**Background**

A rental firm hires out welding equipment to shipyards, tank builders and steelwork shops. Its customers still weld long seams by hand, with uneven results. It wants a rail-guided welding carriage: a motor-driven machine that runs along its own track beside the seam, carries a MIG torch and weaves it by swinging it. Every hire brings a new operator, rough handling, spatter and grinding dust.

**Goals**

- Carry 3 kg of torch and hose at up to 1,100 mm/min.
- Weld 2 m in one run with the track supplied, and accept more track.
- Work on lying and standing steel plate, upright seams included, and on shells curved along the seam down to 5 m radius. The plate may not be drilled or welded to.
- Swing the torch through at least 25 degrees, at up to 45 degrees a second.
- Adjust the torch by hand over 90 mm across the seam and 65 mm in height. Aim it ±50 degrees across the seam, ±20 degrees along it and ±30 degrees in plan.
- Set and read travel and weave while welding.
- Stop travel and arc at either end of the seam.
- Go on and off the track anywhere, without tools.

**Constraints**

- 300 sets a year, each a carriage with its track.
- Carriage at most 10 kg without torch. Each separate length of track at most 12 kg and 1,550 mm.
- Without torch, and with its leads unplugged, the carriage fits a case of 450 x 330 x 380 mm inside.
- Torch handles of 16 to 22 mm; hoses of 14 to 22 mm.
- Supply 24 V DC, 35 W. The welder is started by a closing contact, isolated from the carriage.
- A power cut must not let the carriage or the torch drop.
- A middle-priced machine: long life and quick repair count for more than the lowest price.

**Design reasoning**

## What the seam asks for

The heaviest travel case is an upright seam. An 8.7 kg carriage with 3 kg of torch and hose pulls back with 11.7 × 9.81 = 115 N. The torch also hangs well outside the track, so twist matters as much as weight. At 300 sets a year no piece justifies a die or a mould.

| Choice | Taken | Alternative, and why it loses |
|---|---|---|
| Track | Flexible slotted strip on switchable magnets | A rigid 1.4 m rail stands off a 5 m shell by 700² / (2 × 5,000) = 49 mm at its ends |
| Grip on the track | Two sprockets | A rubber wheel at a friction of 0.4 needs 115 / 0.4 = 290 N of pressure, on a dusty strip |
| Cross slide | Arm that retracts into the housing | A slide beside the housing, with the head beyond its end, needs 72 mm of guide plus 90 mm of travel where 71 mm is now enough; the carriage grows from 401 to 492 mm, and the case takes 450 |
| Weave drive | Small stepper and worm | A direct motor must give about 2 N m itself and needs a brake |

## A strip that bends but must not twist

The strip is 102 x 2 mm spring-temper stainless. Each length is 1,385 mm, or exactly 147 slot pitches, so the pitch runs on across a joint. Four magnets carry each length, 346 mm apart.

Blocks 19 mm high lift the strip off the magnets. The magnets are 108 mm long, wider than the strip, and the roller bars hang down beside it; the blocks let those bars pass 2 mm above the magnets.

A thin strip twists easily. Midway between magnets, 3 kg at 300 mm gives 8.8 N m. Half of it goes through each 65 mm of free strip: 4,400 × 65 / (73,000 × 272) = 0.014 rad, or 4 mm at the torch. A support wheel therefore runs on the plate beside the seam. Its leg is bolted to the fixed half of the height slide, so setting the torch height does not move it.

## Holding on, and letting go

Four grooved rollers hold the strip's edges. Two sit in a fixed bar and two in a bar that slides on 10 mm pins. A star knob closes the sliding bar through disc springs until the knob seats, so every operator sets the same force, about 280 N. That exceeds the 115 N which pulls sideways on a standing plate.

Closed, the roller flanges are 97 mm apart. Opened, they are 105 mm apart, and the 102 mm strip passes.

## Climbing on one small motor

A 10 rpm, 3.5 N m worm gear motor drives through 20 and 29 teeth. Two 17-tooth sprockets advance 160.2 mm a turn, so the speed without load is 10 × 20/29 × 160.2 = 1,105 mm/min. The force is 3.5 × 1.45 × 0.9 / 0.0255 = 180 N. The worm holds the carriage without power.

The pinion's tooth load is 3.5 / 0.015 / cos 20° = 248 N, more than the motor's shaft bears sideways. The pinion therefore has its own bearing in the motor plate, with a keeper disc over the outer ring.

The whole drive slides on two posts under springs, so a tooth that lands between slots drops in when the carriage moves. The top knob lifts it 8 mm, which takes the tooth tips 3 mm clear of the strip.

## Putting the torch on the seam

- **Across:** a 45 x 15 mm arm runs in a 72 mm guide, moved by an M8 spindle. Fully out, it still fills all but 0.5 mm of the guide.
- **In plan:** a bracket swivels ±35 degrees on the arm.
- **Height:** a dovetail slide travels 65 mm. Brass gibs take up wear on both slides.
- **Across the seam:** a hub tilts ±60 degrees.
- **Along it:** the torch clamp leans ±25 degrees.

The M8 threads have a lead angle of about 3 degrees and hold by friction.

## Swinging without play

At full tilt and full swing the torch asks 29.4 N × 51 mm × sin 75° = 1.45 N m. Take-up spring and holder bring that to about 2 N m. A 0.3 N m stepper through a 36:1 worm at 42% gives 4.5 N m; about three quarters remain at the 270 rpm that 45 degrees a second needs. We rate it at 2.2 N m. The worm's 4 degree lead holds the torch when power fails.

A torsion spring of 0.3 N m presses the wheel toward one flank of the worm. A phenolic sleeve in the torch holder keeps welding current out of the bearings.

## Pieces, materials and processes

| Family | Material | Process, and what it asks of the shape |
|---|---|---|
| Strip | 301 spring stainless | Laser; plain slots, edges polished |
| Bars, arm, slides, brackets, weaver | Mostly 6061-T6 | Milled or sawn from stock, anodised; hard anodised on the ways |
| Hood, left wall, cover frame | 1.5 mm DC01 | Laser, straight folds, welded, powder coated |
| Side cover, panel | 5052 | Laser, flat |
| Rollers, sprockets | 16MnCr5 | Turned or milled, case-hardened, seats ground |
| Drive shaft, spur gears | C45 | Turned, gears hobbed |
| Worm and wheel | 42CrMo4, phosphor bronze | Thread chased and hardened; wheel hobbed |
| Spindles, bushes, nuts | 304, brass, bronze | Plain rod, threaded where needed; turned |
| Support wheel | 7075-T6 | Turned, hard anodised |

Magnets, motors, bearings, switches, sockets, knobs and handles are bought.

## Wires away from the arc

The main board stands on the rear wall, and the display board hangs behind the panel with eight dials and eight readouts. One 7 mm cable runs from a roof socket in an arch to the weaver, and unplugs for the case. The welder's start signal is a dry relay contact with 3 mm of bare board round its copper. An open limit switch blocks that direction and the arc through separate gates, whatever the controller does.

## Building and repairing it

Rollers and bars go on the chassis first, then the drive, the arm guide and the arm. The housing, with its main board and sockets, is lowered over them. Cross and release spindles screw in complete with their bushes. Panel, side cover, height slide and weaver follow.

For repair, the head comes off the arm with two bolts, and then the side cover with seven screws. With both spindles out and the leads unplugged, four screws from below free the housing. Roller pins are driven out through punch holes.

## Check against the brief

| Target | Verdict |
|---|---|
| 3 kg payload | Met on lying plate, with the support wheel down |
| 1,100 mm/min | 1,105 unloaded, so missed under load. Gears of 22 and 27 teeth must raise it to 10 × 22/27 × 160.2 = 1,305, with 3.5 × 27/22 × 0.9 / 0.0255 = 152 N; under load to be tested |
| 2 m run, extendable | Met: 2.27 m, less the foot of the front stop |
| Upright seams | Drive met: 180 N against 115 N, and still 152 N with the new gears. Magnet grip to be tested: the set needs a friction of 311 / (8 × 343) = 0.11. Use a safety line; the set must include one for the carriage and one for the track |
| Other seams on standing plate | Below the track: to be tested. Above it: missed; the carriage's tipping moment of roughly 17 N m nearly equals one magnet's 343 N × 54 mm = 18.5 N m. A second support wheel on the side away from the torch, 96 mm from the track's middle, must make it 343 N × 96 mm = 33 N m; paint and thin plate weaken that pull, so this too is to be tested |
| 5 m shells | To be tested; the roller grooves flare outward to pass a curved strip |
| 25 degrees, 45 degrees a second | Swing met: 30 degrees; speed under full load to be tested |
| 90 and 65 mm | Met, exactly |
| ±50, ±20, ±30 degrees | Across: met, ±60. Along: met, ±25, but a torch taller than the weaver's tower touches it at about 20 degrees of lean unless the hanger is swung back. In plan: met from the arm's mid-travel outward, though the support wheel turns with the head and then drags; missed with the arm fully in, where the torch holder, turned toward the housing, meets the side cover. The arm must grow by 45 mm, half its travel; the case still takes 401 + 45 = 446 mm, but the strip twists more |
| Set and read while welding | Met |
| Stop at seam ends | Missed as supplied: the track has no stops. With a low stop set on the plate beside the track, the limit switches end travel and arc; a full wall meets the toggles or hose holder first. Two stops that hook into the strip's slots must come with the set, trip the switches and keep the carriage on the track |
| On and off without tools | Met |
| 10 kg; 12 kg and 1,550 mm | Carriage: 8.7 kg, which leaves 1.3 kg for pawl, second wheel, stop button and longer arm; to be weighed. Track: met, 10 kg and 1,402 mm |
| Case | Met: about 401 x 295 x 334 mm, and 446 mm long with the longer arm |
| Torch and hose sizes | Met |
| 24 V, 35 W | Power is an estimate, to be tested |
| Isolated start contact | Met |
| Holds in a power cut | To be tested under vibration; both drives have self-locking worms |
| Middle price | Not costed |

Known weak spots:

- With the head upright, the full payload overcomes the take-up spring about 10 degrees to one side. The wheel then crosses its backlash: 0.05 × 133 / 18 = 0.37 mm at the plate.
- The track's ends are open, so a carriage without a stop can run off.
- Lifting the drive on an upright track frees the carriage to fall; hold a handle first. A sprung pawl must drop into the strip's slots while the drive is up, and come out only while a lever at the handle is squeezed.
- There is no emergency stop button, only the power toggle. A latching one must cut the 24 V supply, and its release must start neither travel nor arc until their toggles have been off.
- The carriage is not meant for overhead work, where the support wheel would leave the plate.

None of these changes is in the model below yet. I hold its release until stops, pawl, safety lines, second wheel, stop button, gears and longer arm are in.

design.py (build123d, millimetres) builds the pieces and their assembly, and ends with product, the parts list, where each made piece names the folder of its shop programs. Its other words: bodies: what moves as one, the first standing still; joins: how the copies of a body hold; joints: a tree, each at 0 in the pose drawn; stops: copies that meet at the end of a range; loops: pins that close a linkage; couples: gears, screws, belts and cables; springs: their two ends; cables: drawn only; order: each copy with the way it comes from, and how far; show: about six seconds of the product at work; carries: the load of its use; yearly: how many are made in a year; spec: the ratings, loads, sizes and flows of such a product; drives: what moves each axis; tools: tool points with their payload. Part 1 of 4:

FILE: design.py
"""Rail-guided seam welding carriage with an angle weaver, on two lengths of magnetic strip track."""

import math

from build123d import *


# x runs across the track toward the torch, y along it from the housing's front, z up from the work.
UP, DOWN, RIGHT, LEFT, FRONT, BACK = Rot(0, 0, 0), Rot(180, 0, 0), Rot(0, 90, 0), Rot(0, -90, 0), Rot(90, 0, 0), Rot(-90, 0, 0)
ON_BASE = (Align.CENTER, Align.CENTER, Align.MIN)
PITCH = {3: 0.5, 4: 0.7, 5: 0.8, 6: 1, 8: 1.25}
CLEARANCE = {3: 3.4, 4: 4.5, 5: 5.5, 6: 6.6, 8: 9}
COUNTERBORE = {3: 6, 4: 8, 5: 10, 6: 11}
LEAD_IN, WAVE_T, WAY_PLAY = 0.4, 0.5, 0.03
WASHERS = {5: (5.3, 10, 1), 6: (6.4, 12, 1.6), 8: (8.4, 16, 1.6), 10: (10.5, 20, 2)}  # ISO 7089
PRESS, JOURNAL = 0.04, 0.005  # over a reamed hole, and k5 in a bearing
DOWEL_SEATS = {d: d - 0.02 for d in (4, 6)}
DOWEL_SLOT = (5, 4.03)  # takes the second dowel of a pair: it sets the direction and leaves the pitch free
BEARINGS = {695: (5, 7.6, 13, 4), 625: (5, 8.5, 16, 5), 6800: (10, 12.9, 19, 5), 6802: (15, 17.9, 24, 5), 6001: (12, 17.1, 28, 8)}  # bore, inner ring, outside, width
SEATS = {number: sizes[2] - 0.015 for number, sizes in BEARINGS.items()}  # N7
SEATS[6800] = BEARINGS[6800][2]  # H7: the weave bearings are tight on their shaft, and slide into case and cover

# Track
RAIL_W, RAIL_T, RAIL_TOP = 102, 2, 76
RAIL_MODULE, RAIL_SLOTS = 3, 147
SLOT_PITCH = math.pi * RAIL_MODULE
SLOT_L, SLOT_W, SLOT_ROWS = 14, 4.8, 67
RAIL_L = RAIL_SLOTS * SLOT_PITCH
DRIVE_Y = 150  # sprocket axis, close to the rear rollers
RAIL_STARTS = [DRIVE_Y - 99.5 * SLOT_PITCH + k * RAIL_L for k in range(2)]
MAGNET_L, MAGNET_W, MAGNET_H = 108, 50, 55
MAGNET_FIRST, MAGNET_PITCH, MAGNETS = 8, 346, 4
MAGNET_SCREWS = [(-9, -9), (9, 9)]
LEVER_Z = 32
BLOCK_W, BLOCK_H = 50, RAIL_TOP - RAIL_T - MAGNET_H
RAIL_SCREWS = [(-18, 0), (18, 0), (0, 18), (0, -18)]
JOINT_SCREWS, JOINT_LOCK = [(-13.5, 0), (13.5, 0), (0, 18)], (0, -16)
JOINT_L, JOINT_SIGHT = 48, 4

# Chassis
BODY_LEFT, BODY_RIGHT, BODY_L = -103, 71, 200
BODY_X, BODY_Y, BODY_W = (BODY_LEFT + BODY_RIGHT) / 2, BODY_L / 2, BODY_RIGHT - BODY_LEFT
BAR_Z, BAR_H, CHASSIS_T = 57, 38, 8
CHASSIS_Z = BAR_Z + BAR_H
DECK = CHASSIS_Z + CHASSIS_T
STRIP_Z = RAIL_TOP - RAIL_T / 2
SIDE_BAR_T = 14
SIDE_BAR_X, FIXED_BAR_X = BODY_LEFT + SIDE_BAR_T / 2, 65
BAR_SCREWS, BAR_DOWELS = (-54, -18, 18, 54), (-36, 36)  # from the middle
CLAMP_PINS, CLAMP_SCREW = (-62, 62), 12
CLAMP_PIN_D, CLAMP_PIN_L, CLAMP_PIN_SEAT, CLAMP_PIN_TAP, CLAMP_PIN_PLAY = 10, 40, 9, 13, 0.03  # the pins end 7 short of the strip
CLAMP_WEB, CLAMP_HOLE, CLAMP_WELL = 6, 8.5, 14  # where the spindle passes the roller bar
DISCS, DISC, DISC_H, DISC_FREE = 4, (8.2, 16, 0.6), 0.85, 1.05  # DIN 2093: 280 N on the rollers when the knob is seated
ROLLER_D, ROLLER_ROOT, ROLLER_H, ROLLER_GROOVE, ROLLER_FLARE = 22, 17, 9, 2.3, 0.7  # the flare passes a curved strip
ROLLER_X, ROLLER_YS, ROLLER_Z = (RAIL_W + ROLLER_ROOT) / 2, (-83, 83), STRIP_Z - ROLLER_H / 2
SPACER_H, ROLLER_RIB_D, PUNCH_HOLE = 2, 11, 2.5
ROLLER_SEAT, ROLLER_PIN_D, ROLLER_PIN_SEAT, ROLLER_PIN_L = 12.99, 4.99, 4.97, 30  # M7 for the turning rings; the standing rings slip on a g6 pin
ROLLER_SEAT_L = BEARINGS[695][3]
ROLLER_BEARING_ZS, SPACER_ZS = (0, ROLLER_H - ROLLER_SEAT_L), (-SPACER_H, ROLLER_H)
BAR_IN, BAR_OUT = -6.5, BODY_RIGHT - ROLLER_X  # faces of a roller bar, from the rollers' axes
BAR_BEVELS, BEVEL_ANGLE = (3, 6), 30  # below and above
DRIVE_WINDOW = (-56, 48, 119, 182)
GUARD, GUARD_Y, GUARD_XS = (100, 8, 12), 191, (-35, 35)

# Travel drive
SPROCKET_TEETH, SPROCKET_FACE, SPROCKET_L, SPROCKET_HUB, SPROCKET_NOSE = 17, 8, 17, 24, (15, 1)
SPROCKET_R, SPROCKET_TOOTH, PITCH_LINE = RAIL_MODULE * SPROCKET_TEETH / 2, SLOT_W - 0.3, RAIL_TOP - 0.5
SPROCKET_ROOT, SPROCKET_FLANK, SPROCKET_TIP = 22.7, 25.8, 30  # radii
SPUR_MODULE, GEAR_TEETH, PINION_TEETH, GEAR_FACE, PINION_FACE = 1.5, 29, 20, 8, 9
PINION_HUB, PINION_HUB_L, PINION_BORE, PINION_FLAT = 17.5, 9, 8.1, 3.05
BACKLASH = 0.12
DRIVE_Z = PITCH_LINE + SPROCKET_R
PINION_UP = SPUR_MODULE * (GEAR_TEETH + PINION_TEETH) / 2
DRIVE_SHAFT_D, DRIVE_SHAFT_ENDS = 12, (-53, 45)
BEARING_X = (SLOT_ROWS - SPROCKET_L) / 2
GEAR_X = -BEARING_X - SPROCKET_L - GEAR_FACE
CIRCLIPS, CIRCLIP_SLOT = {12: (11.5, 1.8, 3.3), 16: (15.2, 2.2, 3.7)}, 1.1  # DIN 471: groove, back, lug
BORE_CLIPS = {16: (16.8, 1, 2, 3.8), 28: (29.4, 1.2, 2.9, 4.8)}  # DIN 472: groove, thickness, back, lug
CIRCLIP_XS = (GEAR_X - CIRCLIP_SLOT, BEARING_X + SPROCKET_L)
KEY_W, KEY_L, KEY_FLOOR, KEY_ROOF, KEY_XS = 4, 16, 3.5, 7.8, (-41, 33.2)  # DIN 6885
BEAM = (-55, 48, -52, -32)  # from the sprocket axis
BEAM_H, LIFT = 32, 8
POST_XS, POST_Y, POST_L, RELEASE_X, NUT_ROOM = (-33, 18), -42, 60, 38, 9
DRIVE_SPRING, DRIVE_SPRING_FREE = (14.5, 1.4, POST_L - BEAM_H - WASHERS[10][2]), 40  # outside, wire, fitted length: 34 N each
MOTOR_PLATE_T, MOTOR_GRIP, MOTOR_LEAN = 8, 3, 55
MOTOR_BOSS, MOTOR_PILOT, MOTOR_RELIEF = 13, 13.03, (21, 6)
MOTOR_HOLES = [(x, y) for x in (-35, 13) for y in (-15, 15)]
KEEPER_D, KEEPER_T, KEEPER_SCREW = 31, 2, 3  # holds the pinion's bearing in its seat
PLATE_SCREW_ZS, PLATE_DOWEL_Z, PLATE_DOWEL_YS = (8.5, 26.5), 17.5, (-5, 5)

# Housing
SHEET, BEND_R = 1.5, 1.5
HOOD_H, CREASE_H, SLOPE_BACK = 191, 68, 48
ROOF = DECK + HOOD_H
HOOD_PROFILE = [(0, 0), (0, CREASE_H), (SLOPE_BACK, HOOD_H), (BODY_L, HOOD_H), (BODY_L, 0)]
SLOPE = math.degrees(math.atan2(HOOD_H - CREASE_H, SLOPE_BACK))
SLOPE_FRAME = Pos(BODY_X, 0, CREASE_H) * Rot(SLOPE, 0, 0)
FRAME_W, FRAME_HOLE, FRAME_FRONT = 17, 10, 36
FRAME_PLACES = [(1, 66), (2, 44), (2, 112), (3, 50), (3, 169)]  # face of the hood and distance along it
FOOT_YS, FOOT_L, FOOT_HOLE = (22, 74, 126, 178), 31, 23
COVER_T, COVER_PROFILE = 4, [(-3, -37), (BODY_L, -37), (BODY_L, HOOD_H + 3), (43, HOOD_H + 3), (-3, 77)]
COVER_LOW_YS, COVER_LOW_Z = (-45, 45), 76
HANDLE_L, HANDLE_W, HANDLE_H, HANDLE_FOOT, HANDLE_PITCH, HANDLE_Y = 132, 21, 40, 13, 117, 126
HANDLE_XS = (BODY_X - 76, BODY_X + 76)
HANDLE_SCREWS = [(x, HANDLE_Y + s * HANDLE_PITCH / 2) for x in HANDLE_XS for s in (-1, 1)]
SOCKET_D, SOCKET_FLANGE, SOCKET_FLANGE_T, SOCKET_PCD = 16, 32, 2.5, 25  # GX16 with a round flange
WEAVER_SOCKET = Pos(-51, 91, HOOD_H) * Rot(0, 0, 20)
POWER_SOCKET = Pos(BODY_LEFT, 151, 83) * LEFT
ARC_SOCKET = Pos(10, BODY_L, 55) * BACK
SOCKET_SCREWS = [Rot(0, 0, a) * Pos(SOCKET_PCD / 2, 0) for a in (60, 180, 300)]
LIMIT_X, LIMIT_H = 59, 46
LIMITS = [Pos(LIMIT_X, 0, LIMIT_H) * FRONT, Pos(LIMIT_X, BODY_L, LIMIT_H) * BACK]
NAMEPLATE, NAMEPLATE_AT = (70, 48, 0.5), (-11, 147)

# Hand spindles: M8 rod in a brass bush, with a pinned knob and pinned collars
SPINDLE_D, SPINDLE_TOP, SPINDLE_PIN = 8, 19, 2.5
BUSH_THREAD, BUSH_PITCH, BUSH_L, BUSH_HEAD, BUSH_AF, BUSH_BORE = 14, 1, 10, 4, 17, 8.1
COLLAR_D, COLLAR_L = 12.5, 8
NUT_D, NUT_L, NUT_FLANGE_D, NUT_FLANGE = 12, 12, 15, 2
SPINDLES = {"clamp": (47, SPINDLE_TOP, -21), "cross": (127, -18, -127), "height": (108, -18, -108), "release": (189, -155, -189)}  # length under the bush's head, ends of the thread
SPINDLE_WAVE = (8.2, 14, 0.15, 0.6)  # takes up the cross spindle's end play: bore, outside, sheet, height
SHIM = (8.1, 14, 0.5)  # DIN 988, under the release knob
KNOB_PIN, KNOB_GAPS = 5, {"clamp": 0, "cross": SPINDLE_WAVE[3], "height": 0.2, "release": SHIM[2]}
# The clamp spindle screws into its bush. One collar pushes the roller bar through the disc springs, the other draws it back.
CLAMP_FACE = BODY_LEFT + ROLLER_X + BAR_OUT
CLAMP_PUSH, CLAMP_PULL = CLAMP_FACE + WASHERS[8][2] + DISCS * DISC_H + COLLAR_L, CLAMP_FACE - CLAMP_WEB - DISCS * (DISC_FREE - DISC_H)
CLAMP_TRAVEL = -BUSH_L - CLAMP_PUSH
# The release spindle only lifts, until the drive block meets its lower collar. It rises in its bush while a tooth stands on a land.
RELEASE_FLOAT = 5.5
COLLARS = [("clamp", CLAMP_PUSH), ("clamp", CLAMP_PULL), ("cross", -BUSH_L), ("height", -BUSH_L),
           ("release", -BUSH_L - RELEASE_FLOAT), ("release", DECK + BEAM_H + LIFT + COLLAR_L - ROOF)]
SPINDLE_HOLES = {name: [BUSH_HEAD + gap + KNOB_PIN, *[top - COLLAR_L / 2 for owner, top in COLLARS if owner == name]] for name, gap in KNOB_GAPS.items()}

# Panel, from the middle of the slope's lower edge
PANEL_W, PANEL_H, PANEL_V, PANEL_T = 168, 126, 66, 1.5
PANEL_SCREWS = [(u, PANEL_V + v) for u in (-78.5, 78.5) for v in (-57, 57)]
PANEL_OPENING, OVERLAY_T = (146, 108), 0.25
ROWS = (106, 72, 38)
READOUTS = {1: [(-22.5, ROWS[2])], 2: [(-61, v) for v in ROWS], 3: [(-11.5, ROWS[0]), (-11.5, ROWS[1]), (56, ROWS[0]), (56, ROWS[2])]}
DIGIT_W, DIGIT_H, DIGIT_T = 7.5, 14, 7.2
ENCODERS = [(u, v) for u in (-41.5, 15) for v in ROWS] + [(56, 83), (56, 61)]
TOGGLES = [(-60, 21), (-7, 21), (56, 21)]
MODE_KEY, MODE_KEY_W = (-7, ROWS[2]), 12
ENCODER_H, BOARD_T = 6.5, 1.6
DISPLAY_BOARD, DISPLAY_V = (143, 90), 73.5
DISPLAY_HEADER, DISPLAY_LEAD = (35, 0), ["+5V", "GND", "DIN", "CLK", "LOAD", "SDA", "SCL", "INT", "KEY"]
MAIN_BOARD, MAIN_HOLES, MAIN_H, STANDOFF_L = (130, 84), (120, 74), 129, 10
HEADER_H = 12
VH_LEADS, VH_PITCH, VH_HOLE, VH_HEADER_H = ("supply", "power"), 3.96, 1.7, 16.5  # these leads have JST VH plugs, the others JST XH
HEADERS = {"supply": (2, -48, -33), "power": (3, -36, -33), "motor": (6, -18, -33), "weld": (3, 1, -33), "arc": (4, 14, -33), "direction": (3, 28, -33),
           "front limit": (2, 41, -33), "rear limit": (2, 55, -22), "weaver": (7, -35, 33), "display": (9, 25, 33)}  # ways and place

# Cross slide
ARM_Y, ARM_W, ARM_T, ARM_TOP = 37, 45, 15, 130
ARM_ENDS, CROSS_TRAVEL = (-48, 176), 90
CROSS_Z = 141
GUIDE_L, GUIDE_X, GUIDE_SIDES, GUIDE_CAP_T, GUIDE_PLAY = 72, 32.5, (-34, 37), 6, 0.1  # the coat takes half of the play
GUIDE_H, GUIDE_FLOOR = ARM_TOP - DECK + GUIDE_PLAY, ARM_TOP - ARM_T - DECK
GUIDE_WALLS = (-28.5, 31.5)
GUIDE_SCREWS, GUIDE_DOWELS = [(x, y) for x in (-30, 22) for y in GUIDE_WALLS], [(-4, y) for y in GUIDE_WALLS]
ARM_GIB_L, ARM_GIB_XS, ARM_GIB_SPOT = GUIDE_L - 1, (-22, 4, 30), (4.2, 1)
WIPER = (60, 27, 3)
NUT_BLOCK, NUT_BLOCK_SCREWS = (20, 34, 24), (-12.5, 12.5)
NUT_BLOCK_X = BODY_LEFT + BUSH_L + COLLAR_L + (CROSS_TRAVEL + NUT_BLOCK[0]) / 2
CROSS_NUT_D, CROSS_NUT_L, CROSS_FLOAT = 14, 20, 1
SWIVEL_X, SWIVEL_R, SWIVEL_RANGE, SWIVEL_T, SWIVEL_DROP = 141, 30, 35, 6, 54

# Height slide, from the middle of its back's lower edge
SLIDE_X, SLIDE_Z, SLIDE_W, SLIDE_T, SLIDE_H = 191, 57, 60, 24, 101
SLIDE_CAP_W, SLIDE_CAP_T, SLIDE_FOOT_T = 30, 8, 4
SLIDE_SCREWS = [(x, y) for x in (6, 19) for y in (-26, 26)]
SLIDE_MOUNT_YS, SLIDE_MOUNT_ZS, SLIDE_SPARE_ZS = (-20, 20), (31, 63), (12, 89)
SLIDE_ROW_X, SLIDE_ROW_ZS, SLIDE_TOP_HOLE_Z, SLIDE_GROOVE_X, SLIDE_GROOVE = 14, (11.5, 31, 41, 60, 70, 89.5), 96.5, 7, 0.7  # on the front side
SCREW_X = 15
DOVETAIL_FLOOR, DOVETAIL_HALF, DOVETAIL_ANGLE = 16, 16, 60
GIB_T, GIB_ROOM, GIB_X, GIB_ZS = 3, 0.15, 20, (21.5, 50.5, 79.5)
SLIDER_H, SLIDER_FACE, SLIDER_UP, HEIGHT_TRAVEL = 34, 30, 37, 65
SLIDER_Z = SLIDE_Z + SLIDER_UP + NUT_FLANGE + SLIDER_H / 2
SLIDER_SCREWS = [(y, z) for y in (-11.5, 11.5) for z in (-10, 10)]
TILT_REACH, TILT_FOOT, TILT_EAR, TILT_RANGE = 19, 5, (16, 22), 60
TILT_X = SLIDE_X + SLIDER_FACE + TILT_REACH
LEG_X, LEG_W, LEG_T, LEG_L, LEG_SCREW_ZS, LEG_SLOT_END, LEG_TRAVEL = 10, 16, 10, 92, (21.5, 41), 16, 25.9
WHEEL_D, WHEEL_W, WHEEL_BORE, WHEEL_GROOVE, WHEEL_ROUND = 28, 12, 10, (21, 2), 2
WHEEL_Y = ARM_Y + (SLIDE_W + LEG_T) / 2

# Weaver, from the weave axis on its front face
WEAVE_X, WEAVER_Y, WEAVE_Z, WEAVER_W, WEAVE_RANGE = 255, 85, 133, 42, 15
CASE_FOOT, CASE_BOX = (-65, 57, -36, -6), (-46, 38, -6, 37)
TOWER_H, TOWER_WALL, SPIGOT_H = 57, 1.5, 8
CASE_POCKET, CASE_WALL, CASE_RECESS, WEAVER_COVER_T, WEAVER_COVER_L = (-36, 28, -21, 29), 8, (-43, 35, -28, 35), 3, 10
WEAVER_COVER_SCREWS = [(x, z) for x in (-39, 31) for z in (-24, 31)]
WORM_MODULE, WORM_PD, WORM_TEETH, WORM_L, WORM_FACE = 1, 14, 36, 24, 8
WORM_X, WORM_Y = -(WORM_PD + WORM_MODULE * WORM_TEETH) / 2, WEAVER_W / 2
WORM_OD, WORM_ROOT, WORM_LEAD = WORM_PD + 2 * WORM_MODULE, WORM_PD - 2.5 * WORM_MODULE, math.pi * WORM_MODULE
WORM_HELIX, WORM_TIP, WORM_BACKLASH = math.degrees(math.atan(WORM_MODULE / WORM_PD)), 0.66, 0.05
WORM_ENDS, WORM_SEAT, WORM_NECK, WORM_HUB_Z, WORM_BORE_L, WORM_SET_Z = (-32, 38), -24, 11, 18, 18, 26
WHEEL_HUB, WHEEL_PIN_Y, CAP_D = 18, 13, 21
WEAVE_SHAFT_D, WEAVE_SHAFT_ENDS, WEAVE_COLLAR, WEAVE_ARBOR = 10, (3, 62), 12.5, 17
# A torsion spring of 0.3 N m keeps the wheel on one flank of the worm, new or worn; its coil passes over the shaft's bearing
TAKE_UP_R, TAKE_UP_WIRE, TAKE_UP_COILS, TAKE_UP_PITCH, TAKE_UP_WIND = 10.5, 1.6, 2.75, 1.7, 50
TAKE_UP_START, TAKE_UP_BEND, TAKE_UP_PEG, TAKE_UP_LEG = 25, 2, 3.5, 25.5
TAKE_UP_HOLE = Rot(0, 0, TAKE_UP_START) * Pos(TAKE_UP_R, TAKE_UP_BEND)
STEPPER_S, STEPPER_L, STEPPER_P, STEPPER_PILOT = 35, 47, 26, 22  # NEMA 14 face
STEPPER_Z = CASE_BOX[3] + SPIGOT_H
STEPPER_SCREWS = [(s * STEPPER_P / 2, t * STEPPER_P / 2) for s in (-1, 1) for t in (-1, 1)]
FLANGE_W, FLANGE_GRIP, BOSS_D, BOSS_L, BOSS_SET_Z = WEAVER_W - 2 * TOWER_WALL - 0.4, 4.5, 27, 7.5, -4.5
BOSS_SPOT, TOWER_SCREW_XS = (4.2, 1.6), (-7, 7)
GLAND_X, LEAD_HOLE_X = 17, -7
HOME, SENSOR_SCREW = Rot(0, 0, 20) * Pos(0, 13), (12, 14)  # the magnet comes under the sensor within the swing
HOME_MAGNET_L, HOME_MAGNET_SEAT = 4, 2
STOP_R = 24
HUB_D, HUB_L, HUB_PILOT = 32, WEAVER_Y - ARM_Y - TILT_EAR[1], 12
HUB_CIRCLE, HUB_TAP = 11, 16
HUB_SCREWS = [Rot(0, 0, a) * Pos(HUB_CIRCLE, 0) for a in (30, 150, 270)]
HUB_SEAT = Pos(TILT_X - WEAVE_X, 0, SLIDER_Z - WEAVE_Z) * FRONT

# Torch holder
LEVER_L, LEVER_W, LEVER_T, LEVER_Y = 43, 24, 14, 55
HANGER_T, HANGER_W, HANGER_FOOT, HANGER_SCREW_ZS = 6, 18, 24, (-7, 7)
ROD_D, ROD_L, SLEEVE_D, SLEEVE_FLANGE, LEAN_RANGE = 12, 44, 16, 6, 25
ROD_Y, ROD_DROP = 52, 51  # a torch at full lean clears lever and case
SET_BACK, HANGER_PIVOT_D = 15, 5.2  # the hanger swings back about its upper screw, so that a long torch clears the tower too
PINCH_AT, SLIT, NOSE_Y = (-17, 12), 2, 4
SLEEVE_TAIL, SLEEVE_RIM, LEAN_PIN_R, LEAN_PIN_ANGLE = 4, 36, 13.5, 150
LEAN_PIN = Pos(0, ROD_Y, -ROD_DROP) * Rot(LEAN_PIN_ANGLE, 0, 0) * Pos(0, LEAN_PIN_R) * RIGHT
TORCH_CLAMP, TORCH_RING, TORCH_MAX = (-37, 22, 18, 24), 34, 22

# Hose holder
HOSE_BRACKET_T, HOSE_BRACKET_ZS, HOSE_BRACKET_L, HOSE_BRACKET_FOOT = 3, (133, 185), 30, 28
HOSE_SCREWS = [(BODY_LEFT + 19, 141), (BODY_LEFT + 19, 155)]
HOSE_SLOT, HOSE_SPARE = (BODY_L + 22, 154, 15, 6), (BODY_L + 24, 140)  # in the bracket's outer face
HOSE_LEAN = 25
HOSE_FRAME = Pos(BODY_LEFT + HOSE_BRACKET_T, BODY_L + 25, 176) * Rot(HOSE_LEAN - 90, 0, 0)
JAW_L, JAW_W, JAW_TS, JAW_SEAT, HOSE_MAX = 60, 20, (14, 12), 6, 22  # for hoses of 14 to 22
JAW_PIN, JAW_PIN_UP, JAW_LIFT, JAW_SLEEVE = (6, 24), 13, 14, (6.2, 9, 10)  # lifted off its pin, the jaw swings aside
JAW_STUD_X, JAW_HOSE_X, JAW_GUIDE_X = 15, 33, 52
HOSE_SPRING, HOSE_SPRING_FREE = (12, 1, 17), 24  # outside, wire, fitted length


# Features


def turned(*points):
    """A body of revolution about z through (diameter, z) points."""
    with BuildPart() as body:
        with BuildSketch(Plane.XZ):
            with BuildLine():
                Polyline(*[(d / 2, z) for d, z in points], close=True)
            make_face()
        revolve(axis=Axis.Z)
    return body.part


def block(x0, x1, y0, y1, z0, z1, mode=Mode.ADD):
    with Locations((x0, y0, z0)):
        Box(x1 - x0, y1 - y0, z1 - z0, align=Align.MIN, mode=mode)


def patch(u0, u1, v0, v1, radius=0, mode=Mode.ADD):
    """A rectangle between its edges, in the sketch that is open."""
    with Locations(((u0 + u1) / 2, (v0 + v1) / 2)):
        RectangleRounded(u1 - u0, v1 - v0, radius, mode=mode) if radius else Rectangle(u1 - u0, v1 - v0, mode=mode)


def hexagon(flats, z0, z1, mode=Mode.ADD):
    with BuildSketch(Plane.XY.offset(z0)) as section:
        RegularPolygon(flats / 2, 6, major_radius=False)
    extrude(section.sketch, amount=z1 - z0, mode=mode)


def sink(places, *points):
    """Cuts a turned hole at each place; a place's z points out of the metal."""
    tool = turned((0, 0), *points)
    with Locations(*places):
        add(tool, mode=Mode.SUBTRACT)


def mouth(d, lead):
    return [(d + 2 * lead, 0), (d, -lead)] if lead else [(d, 0)]


def bored(places, d, depth, lead=0):
    sink(places, *mouth(d, lead), (d, -depth), (0, -depth))


def drilled(places, d, depth, lead=0):
    sink(places, *mouth(d, lead), (d, -depth), (0, -depth - 0.3 * d))


def tapped(places, d, depth):
    """A blind thread, with three pitches of core hole under it."""
    core, floor = round(d - PITCH[d], 1), depth + 3 * PITCH[d]
    sink(places, (d, 0), (d, -depth), (core, -depth), (core, -floor), (0, -floor - 0.3 * core))


def countersunk(places, d, depth):
    bored(places, CLEARANCE[d], depth, (2.24 * d - CLEARANCE[d]) / 2)


def counterbored(places, d, seat, depth):
    sink(places, (COUNTERBORE[d], 0), (COUNTERBORE[d], -seat), (CLEARANCE[d], -seat), (CLEARANCE[d], -depth), (0, -depth))


def dowel_holes(holes, slots, thickness):
    """Through a plate, for pairs of dowels that lie along y: a reamed hole and a slot for each pair."""
    bored([Pos(x, y, thickness) for x, y in holes], 4, thickness, LEAD_IN)
    with BuildSketch() as outline, Locations(*slots):
        SlotOverall(*DOWEL_SLOT, rotation=90)
    extrude(outline.sketch, amount=thickness, mode=Mode.SUBTRACT)
    chamfer(edges(Select.LAST).group_by(Axis.Z)[-1], LEAD_IN)


def clip_groove(places, d):
    """A groove for a DIN 472 ring, under each place."""
    groove, thick = BORE_CLIPS[d][:2]
    bored(places, groove, thick + 0.1)


def gear_outline(module, teeth, backlash=BACKLASH):
    """Involute teeth of 20 degrees, one of them on +x."""
    pitch_r, pressure = module * teeth / 2, math.radians(20)
    base_r, root_r, tip_r = pitch_r * math.cos(pressure), pitch_r - 1.25 * module, pitch_r + module
    start_r = max(base_r, root_r)

    def flank(r, side, tooth):
        roll = math.acos(min(base_r / r, 1))
        half = (math.pi * module / 2 - backlash) / (2 * pitch_r) + math.tan(pressure) - pressure - math.tan(roll) + roll
        angle = 2 * math.pi * tooth / teeth + side * half
        return r * math.cos(angle), r * math.sin(angle)

    with BuildSketch() as outline:
        with BuildLine():
            for k in range(teeth):
                for side in (-1, 1):
                    Spline(*[flank(start_r + f * (tip_r - start_r), side, k) for f in (0, 0.15, 0.4, 0.7, 1)])
                    if start_r > root_r:
                        Line(flank(root_r, side, k), flank(start_r, side, k))
                ThreePointArc(flank(tip_r, -1, k), flank(tip_r, 0, k), flank(tip_r, 1, k))
                ThreePointArc(flank(root_r, 1, k), flank(root_r, 0, k + 0.5), flank(root_r, -1, k + 1))
        make_face()
    return outline.sketch


def hub_bore(d, length, keyway=False):
    """A reamed bore from z = 0 to length, with a lead-in at each end."""
    bored([Pos(0, 0, length), DOWN], d, length, LEAD_IN)
    if keyway:
        block(0, KEY_ROOF, -KEY_W / 2, KEY_W / 2, 0, length, Mode.SUBTRACT)


# Track


def make_rail():
    holes = [(x, MAGNET_FIRST + y) for x, y in JOINT_SCREWS] + [(0, RAIL_L + MAGNET_FIRST + JOINT_LOCK[1])]
    holes += [(x, MAGNET_FIRST + k * MAGNET_PITCH + y) for k in range(1, MAGNETS) for x, y in RAIL_SCREWS]
    with BuildPart() as rail:
        with BuildSketch():
            patch(-RAIL_W / 2, RAIL_W / 2, 0, RAIL_L, 1)
        extrude(amount=RAIL_T)
        bored([Pos(x, y, RAIL_T) for x, y in holes], CLEARANCE[5], RAIL_T)
        with Locations((0, RAIL_L / 2)), GridLocations(SLOT_ROWS, SLOT_PITCH, 2, RAIL_SLOTS):
            Box(SLOT_L, SLOT_W, 3 * RAIL_T, mode=Mode.SUBTRACT)
    return rail.part


def spacer_block(screws):
    with BuildPart() as spacer:
        Box(BLOCK_W, BLOCK_W, BLOCK_H, align=ON_BASE)
        fillet(spacer.edges().filter_by(Axis.Z), 2)
        bored([Pos(x, y, BLOCK_H) for x, y in screws], 5, BLOCK_H)
        counterbored([Pos(x, y, BLOCK_H) for x, y in MAGNET_SCREWS], 6, 7, BLOCK_H)
    return spacer.part


def make_rail_block():
    return spacer_block(RAIL_SCREWS)


def make_joint_block():
    return spacer_block([*JOINT_SCREWS, JOINT_LOCK])


def make_joint_plate():
    """Clamps the ends of two rails on the joint block; one screw frees the other rail."""
    with BuildPart() as plate:
        with BuildSketch():
            RectangleRounded(BLOCK_W, JOINT_L, 2)
            with Locations(*JOINT_SCREWS, JOINT_LOCK):
                Circle(CLEARANCE[5] / 2, mode=Mode.SUBTRACT)
            with Locations(*[(x, -MAGNET_FIRST) for x, y in JOINT_SCREWS if x]):
                Circle(JOINT_SIGHT / 2, mode=Mode.SUBTRACT)  # over the rails' ends
        extrude(amount=RAIL_T)
    return plate.part


# Chassis and rollers

CHASSIS_SCREWS = [(x, BODY_Y + y) for x in (SIDE_BAR_X, FIXED_BAR_X) for y in BAR_SCREWS]
CHASSIS_DOWELS = [(x, BODY_Y + y) for x in (SIDE_BAR_X, FIXED_BAR_X) for y in BAR_DOWELS]
DOWEL_PAIRS = CHASSIS_DOWELS + [(GUIDE_X + x, ARM_Y + y) for x, y in GUIDE_DOWELS]
FRONT_DOWELS, REAR_DOWELS = DOWEL_PAIRS[::2], DOWEL_PAIRS[1::2]


def make_chassis_plate():
    with BuildPart() as plate:
        with BuildSketch():
            patch(BODY_LEFT, BODY_RIGHT, 0, BODY_L, 1)
            patch(*DRIVE_WINDOW, 5, Mode.SUBTRACT)
        extrude(amount=CHASSIS_T)
        countersunk([Pos(x, y, CHASSIS_T) for x, y in CHASSIS_SCREWS] + [Pos(x, GUARD_Y, CHASSIS_T) for x in GUARD_XS], 4, CHASSIS_T)
        countersunk([Pos(BODY_LEFT + FOOT_HOLE, y) * DOWN for y in FOOT_YS], 4, CHASSIS_T)
        dowel_holes(FRONT_DOWELS, REAR_DOWELS, CHASSIS_T)
        bored([Pos(GUIDE_X + x, ARM_Y + y, CHASSIS_T) for x, y in GUIDE_SCREWS], 5, CHASSIS_T)
        bored([Pos(x, DRIVE_Y + POST_Y, CHASSIS_T) for x in POST_XS], 8, CHASSIS_T)
    return plate.part


def make_finger_guard():
    """Keeps fingers from the sprockets at the rear."""
    with BuildPart() as guard:
        Box(*GUARD, align=ON_BASE)
        bored([Pos(x, 0, GUARD[2]) for x in GUARD_XS], 4, GUARD[2])
    return guard.part


def bar_fixings(x):
    tapped([Pos(x, y, BAR_H) for y in BAR_SCREWS], 4, 10)
    drilled([Pos(x, y, BAR_H) for y in BAR_DOWELS], DOWEL_SEATS[4], 10, LEAD_IN)


def make_side_bar():
    with BuildPart() as bar:
        Box(SIDE_BAR_T, BODY_L, BAR_H, align=ON_BASE)
        bar_fixings(0)
        bored([Pos(SIDE_BAR_T / 2, y, STRIP_Z - BAR_Z) * RIGHT for y in CLAMP_PINS], CLAMP_PIN_D, CLAMP_PIN_SEAT, LEAD_IN)
        countersunk([Pos(-SIDE_BAR_T / 2, y, STRIP_Z - BAR_Z) * LEFT for y in CLAMP_PINS], 5, SIDE_BAR_T)
        for d, depth in ((BUSH_THREAD, SIDE_BAR_T), (DISC[1] + 1, SIDE_BAR_T - BUSH_L + 0.5)):
            bored([Pos(SIDE_BAR_T / 2, CLAMP_SCREW, STRIP_Z - BAR_Z) * RIGHT], d, depth)
    return bar.part


def make_guide_pin():
    """Ground for its bush. Its screw is tightened with the roller bar on, so that it finds that bar's pitch."""
    with BuildPart() as pin:
        Cylinder((CLAMP_PIN_D - CLAMP_PIN_PLAY) / 2, CLAMP_PIN_L, align=ON_BASE)
        chamfer(pin.edges().filter_by(GeomType.CIRCLE), 0.6)
        tapped([DOWN], 5, CLAMP_PIN_TAP)
    return pin.part


def roller_bar():
    """A bar with a bevelled inner face, and a window and a pin hole for each roller."""
    low, high = BAR_BEVELS
    steep = 1 / math.tan(math.radians(BEVEL_ANGLE))
    with BuildPart() as bar:
        with BuildSketch(Plane.XZ):
            Polygon((BAR_IN + low, 0), (BAR_OUT, 0), (BAR_OUT, BAR_H), (BAR_IN + high, BAR_H), (BAR_IN, BAR_H - high * steep), (BAR_IN, low * steep), align=None)
        extrude(amount=BODY_L / 2, both=True)
        with BuildSketch(Plane.YZ), Locations(*[(y, ROLLER_Z - BAR_Z) for y in ROLLER_YS]):
            patch(-ROLLER_D / 2 - 2, ROLLER_D / 2 + 2, SPACER_ZS[0] - 0.1, SPACER_ZS[1] + SPACER_H, 3.5)
        extrude(amount=BAR_OUT, both=True, mode=Mode.SUBTRACT)
        drilled([Pos(0, y) * DOWN for y in ROLLER_YS], ROLLER_PIN_SEAT, ROLLER_PIN_L + 1, 0.3)
        bored([Pos(1.2, y, BAR_H) for y in ROLLER_YS], PUNCH_HOLE, 8)  # for a punch to drive the pin out
    return bar.part


def make_fixed_roller_bar():
    with BuildPart() as bar:
        add(roller_bar())
        bar_fixings(FIXED_BAR_X - ROLLER_X)
        tapped([Pos(BAR_OUT, y, COVER_LOW_Z - BAR_Z) * RIGHT for y in COVER_LOW_YS], 4, 9)
    return bar.part


def make_clamp_roller_bar():
    with BuildPart() as bar:
        add(roller_bar())
        split(bisect_by=Plane.XY.offset(BAR_H - 0.5), keep=Keep.BOTTOM)
        bored([Pos(BAR_OUT, y, STRIP_Z - BAR_Z) * RIGHT for y in CLAMP_PINS], CLAMP_PIN_D + 2, BAR_OUT - BAR_IN, LEAD_IN)
        for d, depth in ((CLAMP_HOLE, BAR_OUT - BAR_IN), (CLAMP_WELL, BAR_OUT - BAR_IN - CLAMP_WEB)):
            bored([Pos(BAR_IN, -CLAMP_SCREW, STRIP_Z - BAR_Z) * LEFT], d, depth)
    return bar.part


def make_roller():
    """A rib between its two bearings holds it along the pin, both ways."""
    flank = (ROLLER_H + RAIL_T) / 2
    with BuildPart() as roller:
        Cylinder(ROLLER_D / 2, ROLLER_H, align=ON_BASE)
        chamfer(roller.edges().filter_by(GeomType.CIRCLE), 0.5)
        with BuildSketch(Plane.XZ):
            Polygon((ROLLER_ROOT / 2, flank), (ROLLER_ROOT / 2, flank - ROLLER_GROOVE), (ROLLER_D / 2, flank - ROLLER_GROOVE - ROLLER_FLARE), (ROLLER_D / 2, flank + ROLLER_FLARE), align=None)
        revolve(axis=Axis.Z, mode=Mode.SUBTRACT)
        bored([Pos(0, 0, ROLLER_H), DOWN], ROLLER_SEAT, ROLLER_SEAT_L, 0.3)
        bored([DOWN], ROLLER_RIB_D, ROLLER_H)
    return roller.part


def make_roller_pin():
    with BuildPart() as pin:
        Cylinder(ROLLER_PIN_D / 2, ROLLER_PIN_L, align=ON_BASE)
        chamfer(pin.edges().filter_by(GeomType.CIRCLE), 0.5)
    return pin.part


def make_roller_spacer():
    return ring(5.1, 7, SPACER_H)


# Hand spindles


def spindle(name):
    length = SPINDLES[name][0]
    with BuildPart() as rod:
        with Locations((0, 0, -length)):
            Cylinder(SPINDLE_D / 2, length + SPINDLE_TOP, align=ON_BASE)
        chamfer(rod.edges().filter_by(GeomType.CIRCLE), 0.8)
        bored([Pos(SPINDLE_D / 2, 0, z) * RIGHT for z in SPINDLE_HOLES[name]], SPINDLE_PIN, SPINDLE_D)
    return rod.part


def make_clamp_spindle():
    return spindle("clamp")


def make_cross_spindle():
    return spindle("cross")


def make_release_spindle():
    return spindle("release")


def make_height_spindle():
    return spindle("height")


def hexagon_bush(bore, lead):
    relief = BUSH_THREAD - 1.6 * BUSH_PITCH
    with BuildPart() as bush:
        hexagon(BUSH_AF, 0, BUSH_HEAD)
        add(turned((0, 0), (relief, 0), (relief, -2), (BUSH_THREAD, -2), (BUSH_THREAD, 0.7 - BUSH_L), (BUSH_THREAD - 1.4, -BUSH_L), (0, -BUSH_L)))
        bored([Pos(0, 0, BUSH_HEAD), Pos(0, 0, -BUSH_L) * DOWN], bore, BUSH_L, lead)
    return bush.part


def make_spindle_bush():
    return hexagon_bush(BUSH_BORE, LEAD_IN)


def make_clamp_bush():
    """Tapped for the clamp spindle. The knob, turned clockwise, seats on its head: that sets the rollers' force and locks it."""
    return hexagon_bush(SPINDLE_D, 0)


def make_spindle_collar():
    with BuildPart() as collar:
        Cylinder(COLLAR_D / 2, COLLAR_L, align=ON_BASE)
        chamfer(collar.edges().filter_by(GeomType.CIRCLE), 0.3)
        hub_bore(BUSH_BORE, COLLAR_L)
        bored([Pos(COLLAR_D / 2, 0, COLLAR_L / 2) * RIGHT], SPINDLE_PIN, COLLAR_D)
    return collar.part


def make_spindle_nut():
    """Its seat is knurled."""
    seat = NUT_D + PRESS
    with BuildPart() as nut:
        add(turned((0, -NUT_L), (seat - 1, -NUT_L), (seat, 0.5 - NUT_L), (seat, 0), (NUT_FLANGE_D, 0), (NUT_FLANGE_D, NUT_FLANGE), (0, NUT_FLANGE)))
        bored([Pos(0, 0, NUT_FLANGE)], SPINDLE_D, NUT_L + NUT_FLANGE)
    return nut.part


# Travel drive

DRIVE_CLIPS = [Pos(8 - BEARING_X, 0) * LEFT, Pos(BEARING_X - 8, 0) * RIGHT]


def make_drive_block():
    """Carries the sprocket shaft and the motor. Springs press it down two posts, and it is drawn up them to free the carriage."""
    seat = DECK - DRIVE_Z
    with BuildPart() as drive:
        with BuildSketch(Plane.XY.offset(seat)) as plan:
            patch(*BEAM)
            patch(-BEARING_X, BEARING_X, BEAM[3], 18)
            fillet([v for v in plan.vertices() if abs(abs(v.X) - BEARING_X) < 0.1 and v.Y < 0], 6.5)
        extrude(amount=BEAM_H)
        block(BEAM[0], BEAM[1], BEAM[3], 18, 18, seat + BEAM_H, Mode.SUBTRACT)
        block(-BEARING_X, BEARING_X, -18, 18, -18, seat)
        bored([Pos(BEARING_X, 0) * RIGHT, Pos(-BEARING_X, 0) * LEFT], SEATS[6001], 2 * BEARING_X, LEAD_IN)
        clip_groove(DRIVE_CLIPS, 28)
        block(RELEASE_X - NUT_ROOM, BEAM[1], BEAM[2], 0, seat, seat + NUT_ROOM, Mode.SUBTRACT)
        bored([Pos(RELEASE_X, POST_Y, seat + BEAM_H)], CLEARANCE[SPINDLE_D], BEAM_H)
        drilled([Pos(RELEASE_X, POST_Y, seat + NUT_ROOM) * DOWN], NUT_D, NUT_L + 2, LEAD_IN)
        bored([Pos(POST_XS[1], POST_Y, seat + BEAM_H), Pos(POST_XS[1], POST_Y, seat) * DOWN], NUT_D, BEAM_H, LEAD_IN)
        with BuildSketch(Plane.XY.offset(seat)), Locations((POST_XS[0], POST_Y)):
            SlotOverall(12, 10.05)  # so that the two posts can't bind
        extrude(amount=BEAM_H, mode=Mode.SUBTRACT)
        tapped([Pos(BEAM[0], POST_Y, z) * LEFT for z in PLATE_SCREW_ZS], 5, 9.5)
        drilled([Pos(BEAM[0], POST_Y + y, PLATE_DOWEL_Z) * LEFT for y in PLATE_DOWEL_YS], DOWEL_SEATS[4], 9, LEAD_IN)
    return drive.part


MOTOR_SEAT = Pos(-PINION_UP, 0) * Rot(0, 0, MOTOR_LEAN)  # on the motor plate, whose x points down
KEEPER_SEAT = MOTOR_SEAT * Pos(-(MOTOR_RELIEF[0] + KEEPER_D) / 2, 0, MOTOR_PLATE_T)  # its rim laps the outer ring as far as the seat's shoulder does
PLATE_SLOT, PLATE_HOLE = [(-PLATE_DOWEL_Z, POST_Y + y) for y in PLATE_DOWEL_YS]


def make_motor_plate():
    with BuildPart() as plate:
        with BuildSketch() as outline:
            with Locations(MOTOR_SEAT):
                patch(-42, 20, -22, 22)
            patch(-50, DRIVE_Z - DECK - 0.5, BEAM[2], BEAM[3] + 12)
            fillet(outline.vertices(), 3)
        extrude(amount=MOTOR_PLATE_T)
        bored([MOTOR_SEAT * Pos(0, 0, MOTOR_PLATE_T)], MOTOR_PILOT, MOTOR_PLATE_T)  # centres the motor on the pinion's bearing
        bored([MOTOR_SEAT * Pos(0, 0, MOTOR_PLATE_T)], *MOTOR_RELIEF)
        bored([MOTOR_SEAT * Pos(0, 0, MOTOR_PLATE_T)], SEATS[6802], BEARINGS[6802][3], LEAD_IN)
        counterbored([MOTOR_SEAT * Pos(x, y, MOTOR_PLATE_T) for x, y in MOTOR_HOLES], 4, MOTOR_PLATE_T - MOTOR_GRIP, MOTOR_PLATE_T)
        bored([Pos(-z, POST_Y, MOTOR_PLATE_T) for z in PLATE_SCREW_ZS], CLEARANCE[5], MOTOR_PLATE_T)
        dowel_holes([PLATE_HOLE], [PLATE_SLOT], MOTOR_PLATE_T)
        bored([KEEPER_SEAT], KEEPER_SCREW, MOTOR_PLATE_T)
    return plate.part


def make_bearing_keeper():
    return ring(CLEARANCE[KEEPER_SCREW], KEEPER_D, KEEPER_T)


def make_drive_shaft():
    start, end = DRIVE_SHAFT_ENDS
    slip, tight = DRIVE_SHAFT_D - 0.02, DRIVE_SHAFT_D + JOURNAL
    with BuildPart() as shaft:
        add(turned((0, start), (slip - 1, start), (slip, start + 0.5), (slip, -BEARING_X - 1), (tight, -BEARING_X),
                   (tight, BEARING_X), (slip, BEARING_X + 1), (slip, end - 0.5), (slip - 1, end), (0, end)))
        with BuildSketch(Plane.XZ):
            for z in CIRCLIP_XS:
                patch(CIRCLIPS[DRIVE_SHAFT_D][0] / 2, DRIVE_SHAFT_D, z, z + CIRCLIP_SLOT)  # DIN 471
        revolve(axis=Axis.Z, mode=Mode.SUBTRACT)
        with BuildSketch(Plane.YZ.offset(KEY_FLOOR)), Locations(*[(0, z) for z in KEY_XS]):
            SlotOverall(KEY_L, KEY_W, rotation=90)
        extrude(amount=KEY_W, mode=Mode.SUBTRACT)
    return shaft.part


def sprocket_outline():
    """Involutes of the pitch circle itself, which drive the slots' square walls at an even speed. The round roots clear the slots' edges."""

    def flank(r, side, tooth):
        roll = math.acos(min(SPROCKET_R / r, 1))
        angle = 2 * math.pi * tooth / SPROCKET_TEETH + side * (SPROCKET_TOOTH / 2 / SPROCKET_R - math.tan(roll) + roll)
        return r * math.cos(angle), r * math.sin(angle)

    with BuildSketch() as outline:
        with BuildLine():
            for k in range(SPROCKET_TEETH):
                for side in (-1, 1):
                    Spline(*[flank(SPROCKET_FLANK + f * (SPROCKET_TIP - SPROCKET_FLANK), side, k) for f in (0, 0.15, 0.4, 0.7, 1)])
                ThreePointArc(flank(SPROCKET_TIP, -1, k), flank(SPROCKET_TIP, 0, k), flank(SPROCKET_TIP, 1, k))
                ThreePointArc(flank(SPROCKET_FLANK, 1, k), flank(SPROCKET_ROOT, 0, k + 0.5), flank(SPROCKET_FLANK, -1, k + 1))
        make_face()
    return outline.sketch


def sprocket_hub():
    """A nose at either end bears on a bearing's inner ring only."""
    nose, step = SPROCKET_NOSE
    return turned((0, 0), (nose, 0), (nose, step), (SPROCKET_HUB, step), (SPROCKET_HUB, SPROCKET_L - step), (nose, SPROCKET_L - step), (nose, SPROCKET_L), (0, SPROCKET_L))


def make_sprocket():
    with BuildPart() as sprocket:
        with BuildSketch(Plane.XY.offset((SPROCKET_L - SPROCKET_FACE) / 2)):
            add(sprocket_outline())
        extrude(amount=SPROCKET_FACE)
        add(sprocket_hub())
        hub_bore(DRIVE_SHAFT_D, SPROCKET_L, keyway=True)
    return sprocket.part


def make_drive_gear():
    with BuildPart() as gear:
        extrude(gear_outline(SPUR_MODULE, GEAR_TEETH), amount=GEAR_FACE, dir=(0, 0, 1))
        hub_bore(DRIVE_SHAFT_D, GEAR_FACE, keyway=True)
    return gear.part

def pinion_hub():
    bore, _, _, wide = BEARINGS[6802]
    d = bore + 0.012  # m5
    return turned((0, 0.3), (d - 1, 0.3), (d, 0.8), (d, wide), (PINION_HUB, wide), (PINION_HUB, PINION_HUB_L), (0, PINION_HUB_L))


def make_pinion():
    """Slips on the motor's D shaft and runs in a bearing of its own, which takes the tooth load."""
    with BuildPart() as pinion:
        add(pinion_hub())
        with BuildSketch(Plane.XY.offset(PINION_HUB_L)):
            add(gear_outline(SPUR_MODULE, PINION_TEETH))
        extrude(amount=PINION_FACE)
        with BuildSketch():
            Circle(PINION_BORE / 2)
            patch(-PINION_BORE, -PINION_FLAT, -PINION_BORE, PINION_BORE, mode=Mode.SUBTRACT)
        extrude(amount=PINION_HUB_L + PINION_FACE, mode=Mode.SUBTRACT)
        sink([Pos(0, 0, 0.3) * DOWN], (PINION_BORE + 2 * LEAD_IN, 0), (0, -PINION_BORE / 2 - LEAD_IN))
    return pinion.part


def coil(outside, wire, fitted):
    return ring(outside - 2 * wire, outside, fitted)


def make_drive_spring():
    return coil(*DRIVE_SPRING)


# Housing


def hood_section(inset):
    """The housing seen from the side, out to its skin or to a line that far inside it."""
    with BuildSketch() as section:
        Polygon((BODY_L, -30), *HOOD_PROFILE[-2:0:-1], (0, -30), align=None)
        if inset:
            offset(amount=-inset)
        fillet([v for v in section.vertices() if v.Y > 0], BEND_R if inset else BEND_R + SHEET)
        patch(-1, BODY_L + 1, -31, 0, mode=Mode.SUBTRACT)
    return section.sketch


def hood_edge(face, distance):
    """A place on the hood's right edge, with z out of the skin."""
    start, end = (Vector(BODY_RIGHT, *p) for p in HOOD_PROFILE[face:face + 2])
    along = (end - start).normalized()
    return Plane(start + along * distance, (1, 0, 0), Vector(1, 0, 0).cross(along)).location


def fold(thickness, radius, root, leg, width):
    """A square bend: the root lies under z = 0 toward -x, the leg behind x = 0 toward -z."""
    with BuildPart() as bend:
        with BuildSketch(Plane.XZ) as section:
            Polygon((0, 0), (-root, 0), (-root, -thickness), (-thickness, -thickness), (-thickness, -leg), (0, -leg), align=None)
            fillet(section.vertices().sort_by_distance((0, 0))[1], radius)
            fillet(section.vertices().sort_by_distance((0, 0))[0], radius + thickness)
        extrude(amount=width / 2, both=True)
    return bend.part


def socket_holes(places):
    bored(places, SOCKET_D + 0.2, SHEET)
    bored([place * screw for place in places for screw in SOCKET_SCREWS], CLEARANCE[3], SHEET)


FRAME_SCREWS = [hood_edge(*place) * Pos(0, 0, -FRAME_HOLE) * RIGHT for place in FRAME_PLACES]
COVER_SCREWS = FRAME_SCREWS + [Pos(BODY_RIGHT, BODY_Y + y, COVER_LOW_Z - DECK) * RIGHT for y in COVER_LOW_YS]
MAIN_FRAME = Pos(BODY_X, BODY_L - STANDOFF_L, MAIN_H) * FRONT
MAIN_SCREWS = [(s * MAIN_HOLES[0] / 2, t * MAIN_HOLES[1] / 2) for s in (-1, 1) for t in (-1, 1)]
CLINCH_HOLE = {3: 4.2, 4: 5.4, 5: 6.4}


def make_hood():
    with BuildPart() as hood:
        with BuildSketch(Plane.YZ.offset(BODY_LEFT)):
            add(hood_section(0))
            add(hood_section(SHEET), mode=Mode.SUBTRACT)
        extrude(amount=BODY_W, dir=(1, 0, 0))
        with BuildSketch(Plane(SLOPE_FRAME)), Locations((0, PANEL_V)):
            RectangleRounded(*PANEL_OPENING, 3)
        extrude(amount=2, both=True, mode=Mode.SUBTRACT)
        bored([SLOPE_FRAME * Pos(u, v, 1) for u, v in PANEL_SCREWS], CLINCH_HOLE[3], SHEET + 2)
        bored([Pos(BODY_X + x, BODY_L, MAIN_H + z) * BACK for x, z in MAIN_SCREWS], CLINCH_HOLE[3], SHEET)
        bored([Pos(x, BODY_L, z) * BACK for x, z in HOSE_SCREWS], CLINCH_HOLE[4], SHEET)
        bored([Pos(x, y, HOOD_H) for x, y in HANDLE_SCREWS], CLINCH_HOLE[5], SHEET)
        bored([Pos(RELEASE_X, DRIVE_Y + POST_Y, HOOD_H)], BUSH_THREAD + 0.5, SHEET)
        bored(LIMITS, 8.3, SHEET)
        socket_holes([WEAVER_SOCKET, ARC_SOCKET])
    return hood.part


def make_left_wall():
    root = BEND_R + 2 * SHEET
    foot = fold(SHEET, BEND_R, root, FOOT_L, BODY_L - 2 * SHEET)
    with BuildPart() as wall:
        with BuildSketch(Plane.YZ.offset(BODY_LEFT)):
            add(hood_section(SHEET))
        extrude(amount=SHEET, dir=(1, 0, 0))
        block(BODY_LEFT, BODY_LEFT + SHEET, 0, BODY_L, 0, root, Mode.SUBTRACT)
        with Locations(Plane((BODY_LEFT, BODY_Y, 0), (0, 0, -1), (-1, 0, 0)).location):
            add(foot)
        bored([Pos(BODY_LEFT + FOOT_HOLE, y) * DOWN for y in FOOT_YS], CLINCH_HOLE[4], SHEET)
        bored([Pos(BODY_LEFT, ARM_Y, CROSS_Z - DECK) * LEFT], BUSH_THREAD + 0.5, SHEET)
        socket_holes([POWER_SOCKET])
    return wall.part


def make_cover_frame():
    """The rim on which the side cover closes; at the front it ends above the arm."""
    with BuildPart() as frame:
        with BuildSketch(Plane.YZ.offset(BODY_RIGHT - SHEET)):
            add(hood_section(SHEET))
            add(hood_section(SHEET + FRAME_W), mode=Mode.SUBTRACT)
            patch(0, BODY_Y, 0, FRAME_FRONT, mode=Mode.SUBTRACT)
        extrude(amount=SHEET, dir=(1, 0, 0))
        bored(FRAME_SCREWS, CLINCH_HOLE[4], SHEET)
    return frame.part


def make_side_cover():
    """Closes the housing on the torch side and shields panel and rollers from spatter."""
    with BuildPart() as cover:
        with BuildSketch(Plane.YZ.offset(BODY_RIGHT)) as outline:
            Polygon(*COVER_PROFILE, align=None)
            fillet(outline.vertices(), 3)
            with Locations((ARM_Y, ARM_TOP - ARM_T / 2 - DECK)):
                RectangleRounded(ARM_W + 3, ARM_T + 3, 2, mode=Mode.SUBTRACT)
        extrude(amount=COVER_T)
        bored([place * Pos(0, 0, COVER_T) for place in COVER_SCREWS], CLEARANCE[4], COVER_T)
    return cover.part


def make_panel():
    with BuildPart() as panel:
        with BuildSketch():
            with Locations((0, PANEL_V)):
                RectangleRounded(PANEL_W, PANEL_H, 3)
            for digits, places in READOUTS.items():
                with Locations(*places):
                    RectangleRounded(digits * DIGIT_W + 1, DIGIT_H + 1, 1, mode=Mode.SUBTRACT)
            with Locations(MODE_KEY):
                RectangleRounded(MODE_KEY_W + 1, MODE_KEY_W + 1, 2, mode=Mode.SUBTRACT)
            for places, d in ((ENCODERS, 7.2), (TOGGLES, 12.2), (PANEL_SCREWS, CLEARANCE[3])):
                with Locations(*places):
                    Circle(d / 2, mode=Mode.SUBTRACT)
        extrude(amount=PANEL_T)
    return panel.part


def make_overlay():
    """Clear film that keeps grinding dust from the readouts and the key."""
    with BuildPart() as overlay:
        with BuildSketch():
            with Locations((0, PANEL_V)):
                RectangleRounded(PANEL_W, PANEL_H, 3)
            for places, d in ((ENCODERS, 12.5), (TOGGLES, 12.5), (PANEL_SCREWS, 6.2)):
                with Locations(*places):
                    Circle(d / 2, mode=Mode.SUBTRACT)
        extrude(amount=OVERLAY_T)
    return overlay.part


def make_nameplate():
    with BuildPart() as plate:
        with BuildSketch():
            RectangleRounded(*NAMEPLATE[:2], 2)
        extrude(amount=NAMEPLATE[2])
    return plate.part


def make_display_board():
    with BuildPart() as board:
        with BuildSketch():
            Rectangle(*DISPLAY_BOARD)
            with Locations(*[(u, v - DISPLAY_V + lug) for u, v in ENCODERS for lug in (-5.6, 5.6)]):
                SlotOverall(2.8, 1.5, mode=Mode.SUBTRACT)  # for the encoders' lugs, by which the board hangs
        extrude(amount=BOARD_T)
    return board.part


def make_main_board():
    with BuildPart() as board:
        Box(*MAIN_BOARD, BOARD_T, align=ON_BASE)
        bored([Pos(x, y, BOARD_T) for x, y in MAIN_SCREWS], 3.2, BOARD_T)
        for ways, x, y in (HEADERS[name] for name in VH_LEADS):
            with Locations((x, y)), GridLocations(VH_PITCH, 0, ways, 1):
                Hole(VH_HOLE / 2)
    return board.part


# Cross slide


ARM_GIB_Y = ARM_W / 2 + WAY_PLAY


def make_arm_guide():
    """The gib's screws press the arm against the front wall."""
    with BuildPart() as guide:
        block(-GUIDE_L / 2, GUIDE_L / 2, *GUIDE_SIDES, 0, GUIDE_H)
        block(-GUIDE_L / 2, GUIDE_L / 2, -ARM_GIB_Y, ARM_GIB_Y + GIB_T + GIB_ROOM, GUIDE_FLOOR, GUIDE_H, Mode.SUBTRACT)
        bored([Pos(x, y, GUIDE_H) for x, y in GUIDE_SCREWS], CLEARANCE[5], GUIDE_H)
        drilled([Pos(x, y) * DOWN for x, y in GUIDE_DOWELS], DOWEL_SEATS[4], 10, LEAD_IN)
        bored([Pos(x, GUIDE_SIDES[1], GUIDE_FLOOR + ARM_T / 2) * BACK for x in ARM_GIB_XS], 4, GUIDE_SIDES[1])
    return guide.part


def make_arm_gib():
    """The screws' tips sit in its spots and keep it in place."""
    with BuildPart() as gib:
        Box(ARM_GIB_L, ARM_T, GIB_T, align=ON_BASE)
        bored([Pos(x, 0, GIB_T) for x in ARM_GIB_XS], *ARM_GIB_SPOT)
    return gib.part


def make_arm_wiper():
    """Oiled felt, squeezed between the guide and the side cover."""
    with BuildPart() as wiper:
        with BuildSketch():
            RectangleRounded(*WIPER[:2], 2)
            Rectangle(ARM_W - 0.4, ARM_T - 0.4, mode=Mode.SUBTRACT)
        extrude(amount=WIPER[2])
    return wiper.part


def make_guide_cap():
    half, end = NUT_BLOCK[1] / 2 + 1, NUT_BLOCK_X + (NUT_BLOCK[0] + CROSS_TRAVEL) / 2 - GUIDE_X
    with BuildPart() as cap:
        with BuildSketch():
            patch(-GUIDE_L / 2, GUIDE_L / 2, *GUIDE_SIDES, 1)
            patch(-GUIDE_L, end, -half, half, 1, Mode.SUBTRACT)  # the nut block ends its travel here
        extrude(amount=GUIDE_CAP_T)
        bored([Pos(x, y, GUIDE_CAP_T) for x, y in GUIDE_SCREWS], CLEARANCE[5], GUIDE_CAP_T)
    return cap.part


def make_cross_arm():
    with BuildPart() as arm:
        block(*ARM_ENDS, -ARM_W / 2, ARM_W / 2, -ARM_T, 0)
        chamfer(arm.edges().filter_by(Axis.Z), 1)
        bored([Pos(NUT_BLOCK_X, y) for y in NUT_BLOCK_SCREWS], 5, ARM_T)
        bored([Pos(SWIVEL_X, 0), Pos(SWIVEL_X + SWIVEL_R, 0)], 6, ARM_T)
    return arm.part


def make_nut_block():
    """Holds the nut along the spindle only, so that it finds the line of the bush in the welded wall."""
    with BuildPart() as carrier:
        Box(*NUT_BLOCK, align=ON_BASE)
        with BuildSketch():
            SlotOverall(CROSS_NUT_D + 2 * CROSS_FLOAT, CROSS_NUT_D, rotation=90)
        extrude(amount=CROSS_NUT_L + 2 * CROSS_FLOAT, mode=Mode.SUBTRACT)
        bored([Pos(-NUT_BLOCK[0] / 2, 0, CROSS_Z - ARM_TOP) * LEFT], SPINDLE_D + 2 * CROSS_FLOAT, NUT_BLOCK[0])
        bored([Pos(0, y, NUT_BLOCK[2]) for y in NUT_BLOCK_SCREWS], CLEARANCE[5], NUT_BLOCK[2])
    return carrier.part


def make_cross_nut():
    with BuildPart() as nut:
        Cylinder((CROSS_NUT_D - 0.04) / 2, CROSS_NUT_L)
        chamfer(nut.edges().filter_by(GeomType.CIRCLE), 0.5)
        bored([Pos(CROSS_NUT_D / 2, 0) * RIGHT], SPINDLE_D, CROSS_NUT_D)
    return nut.part
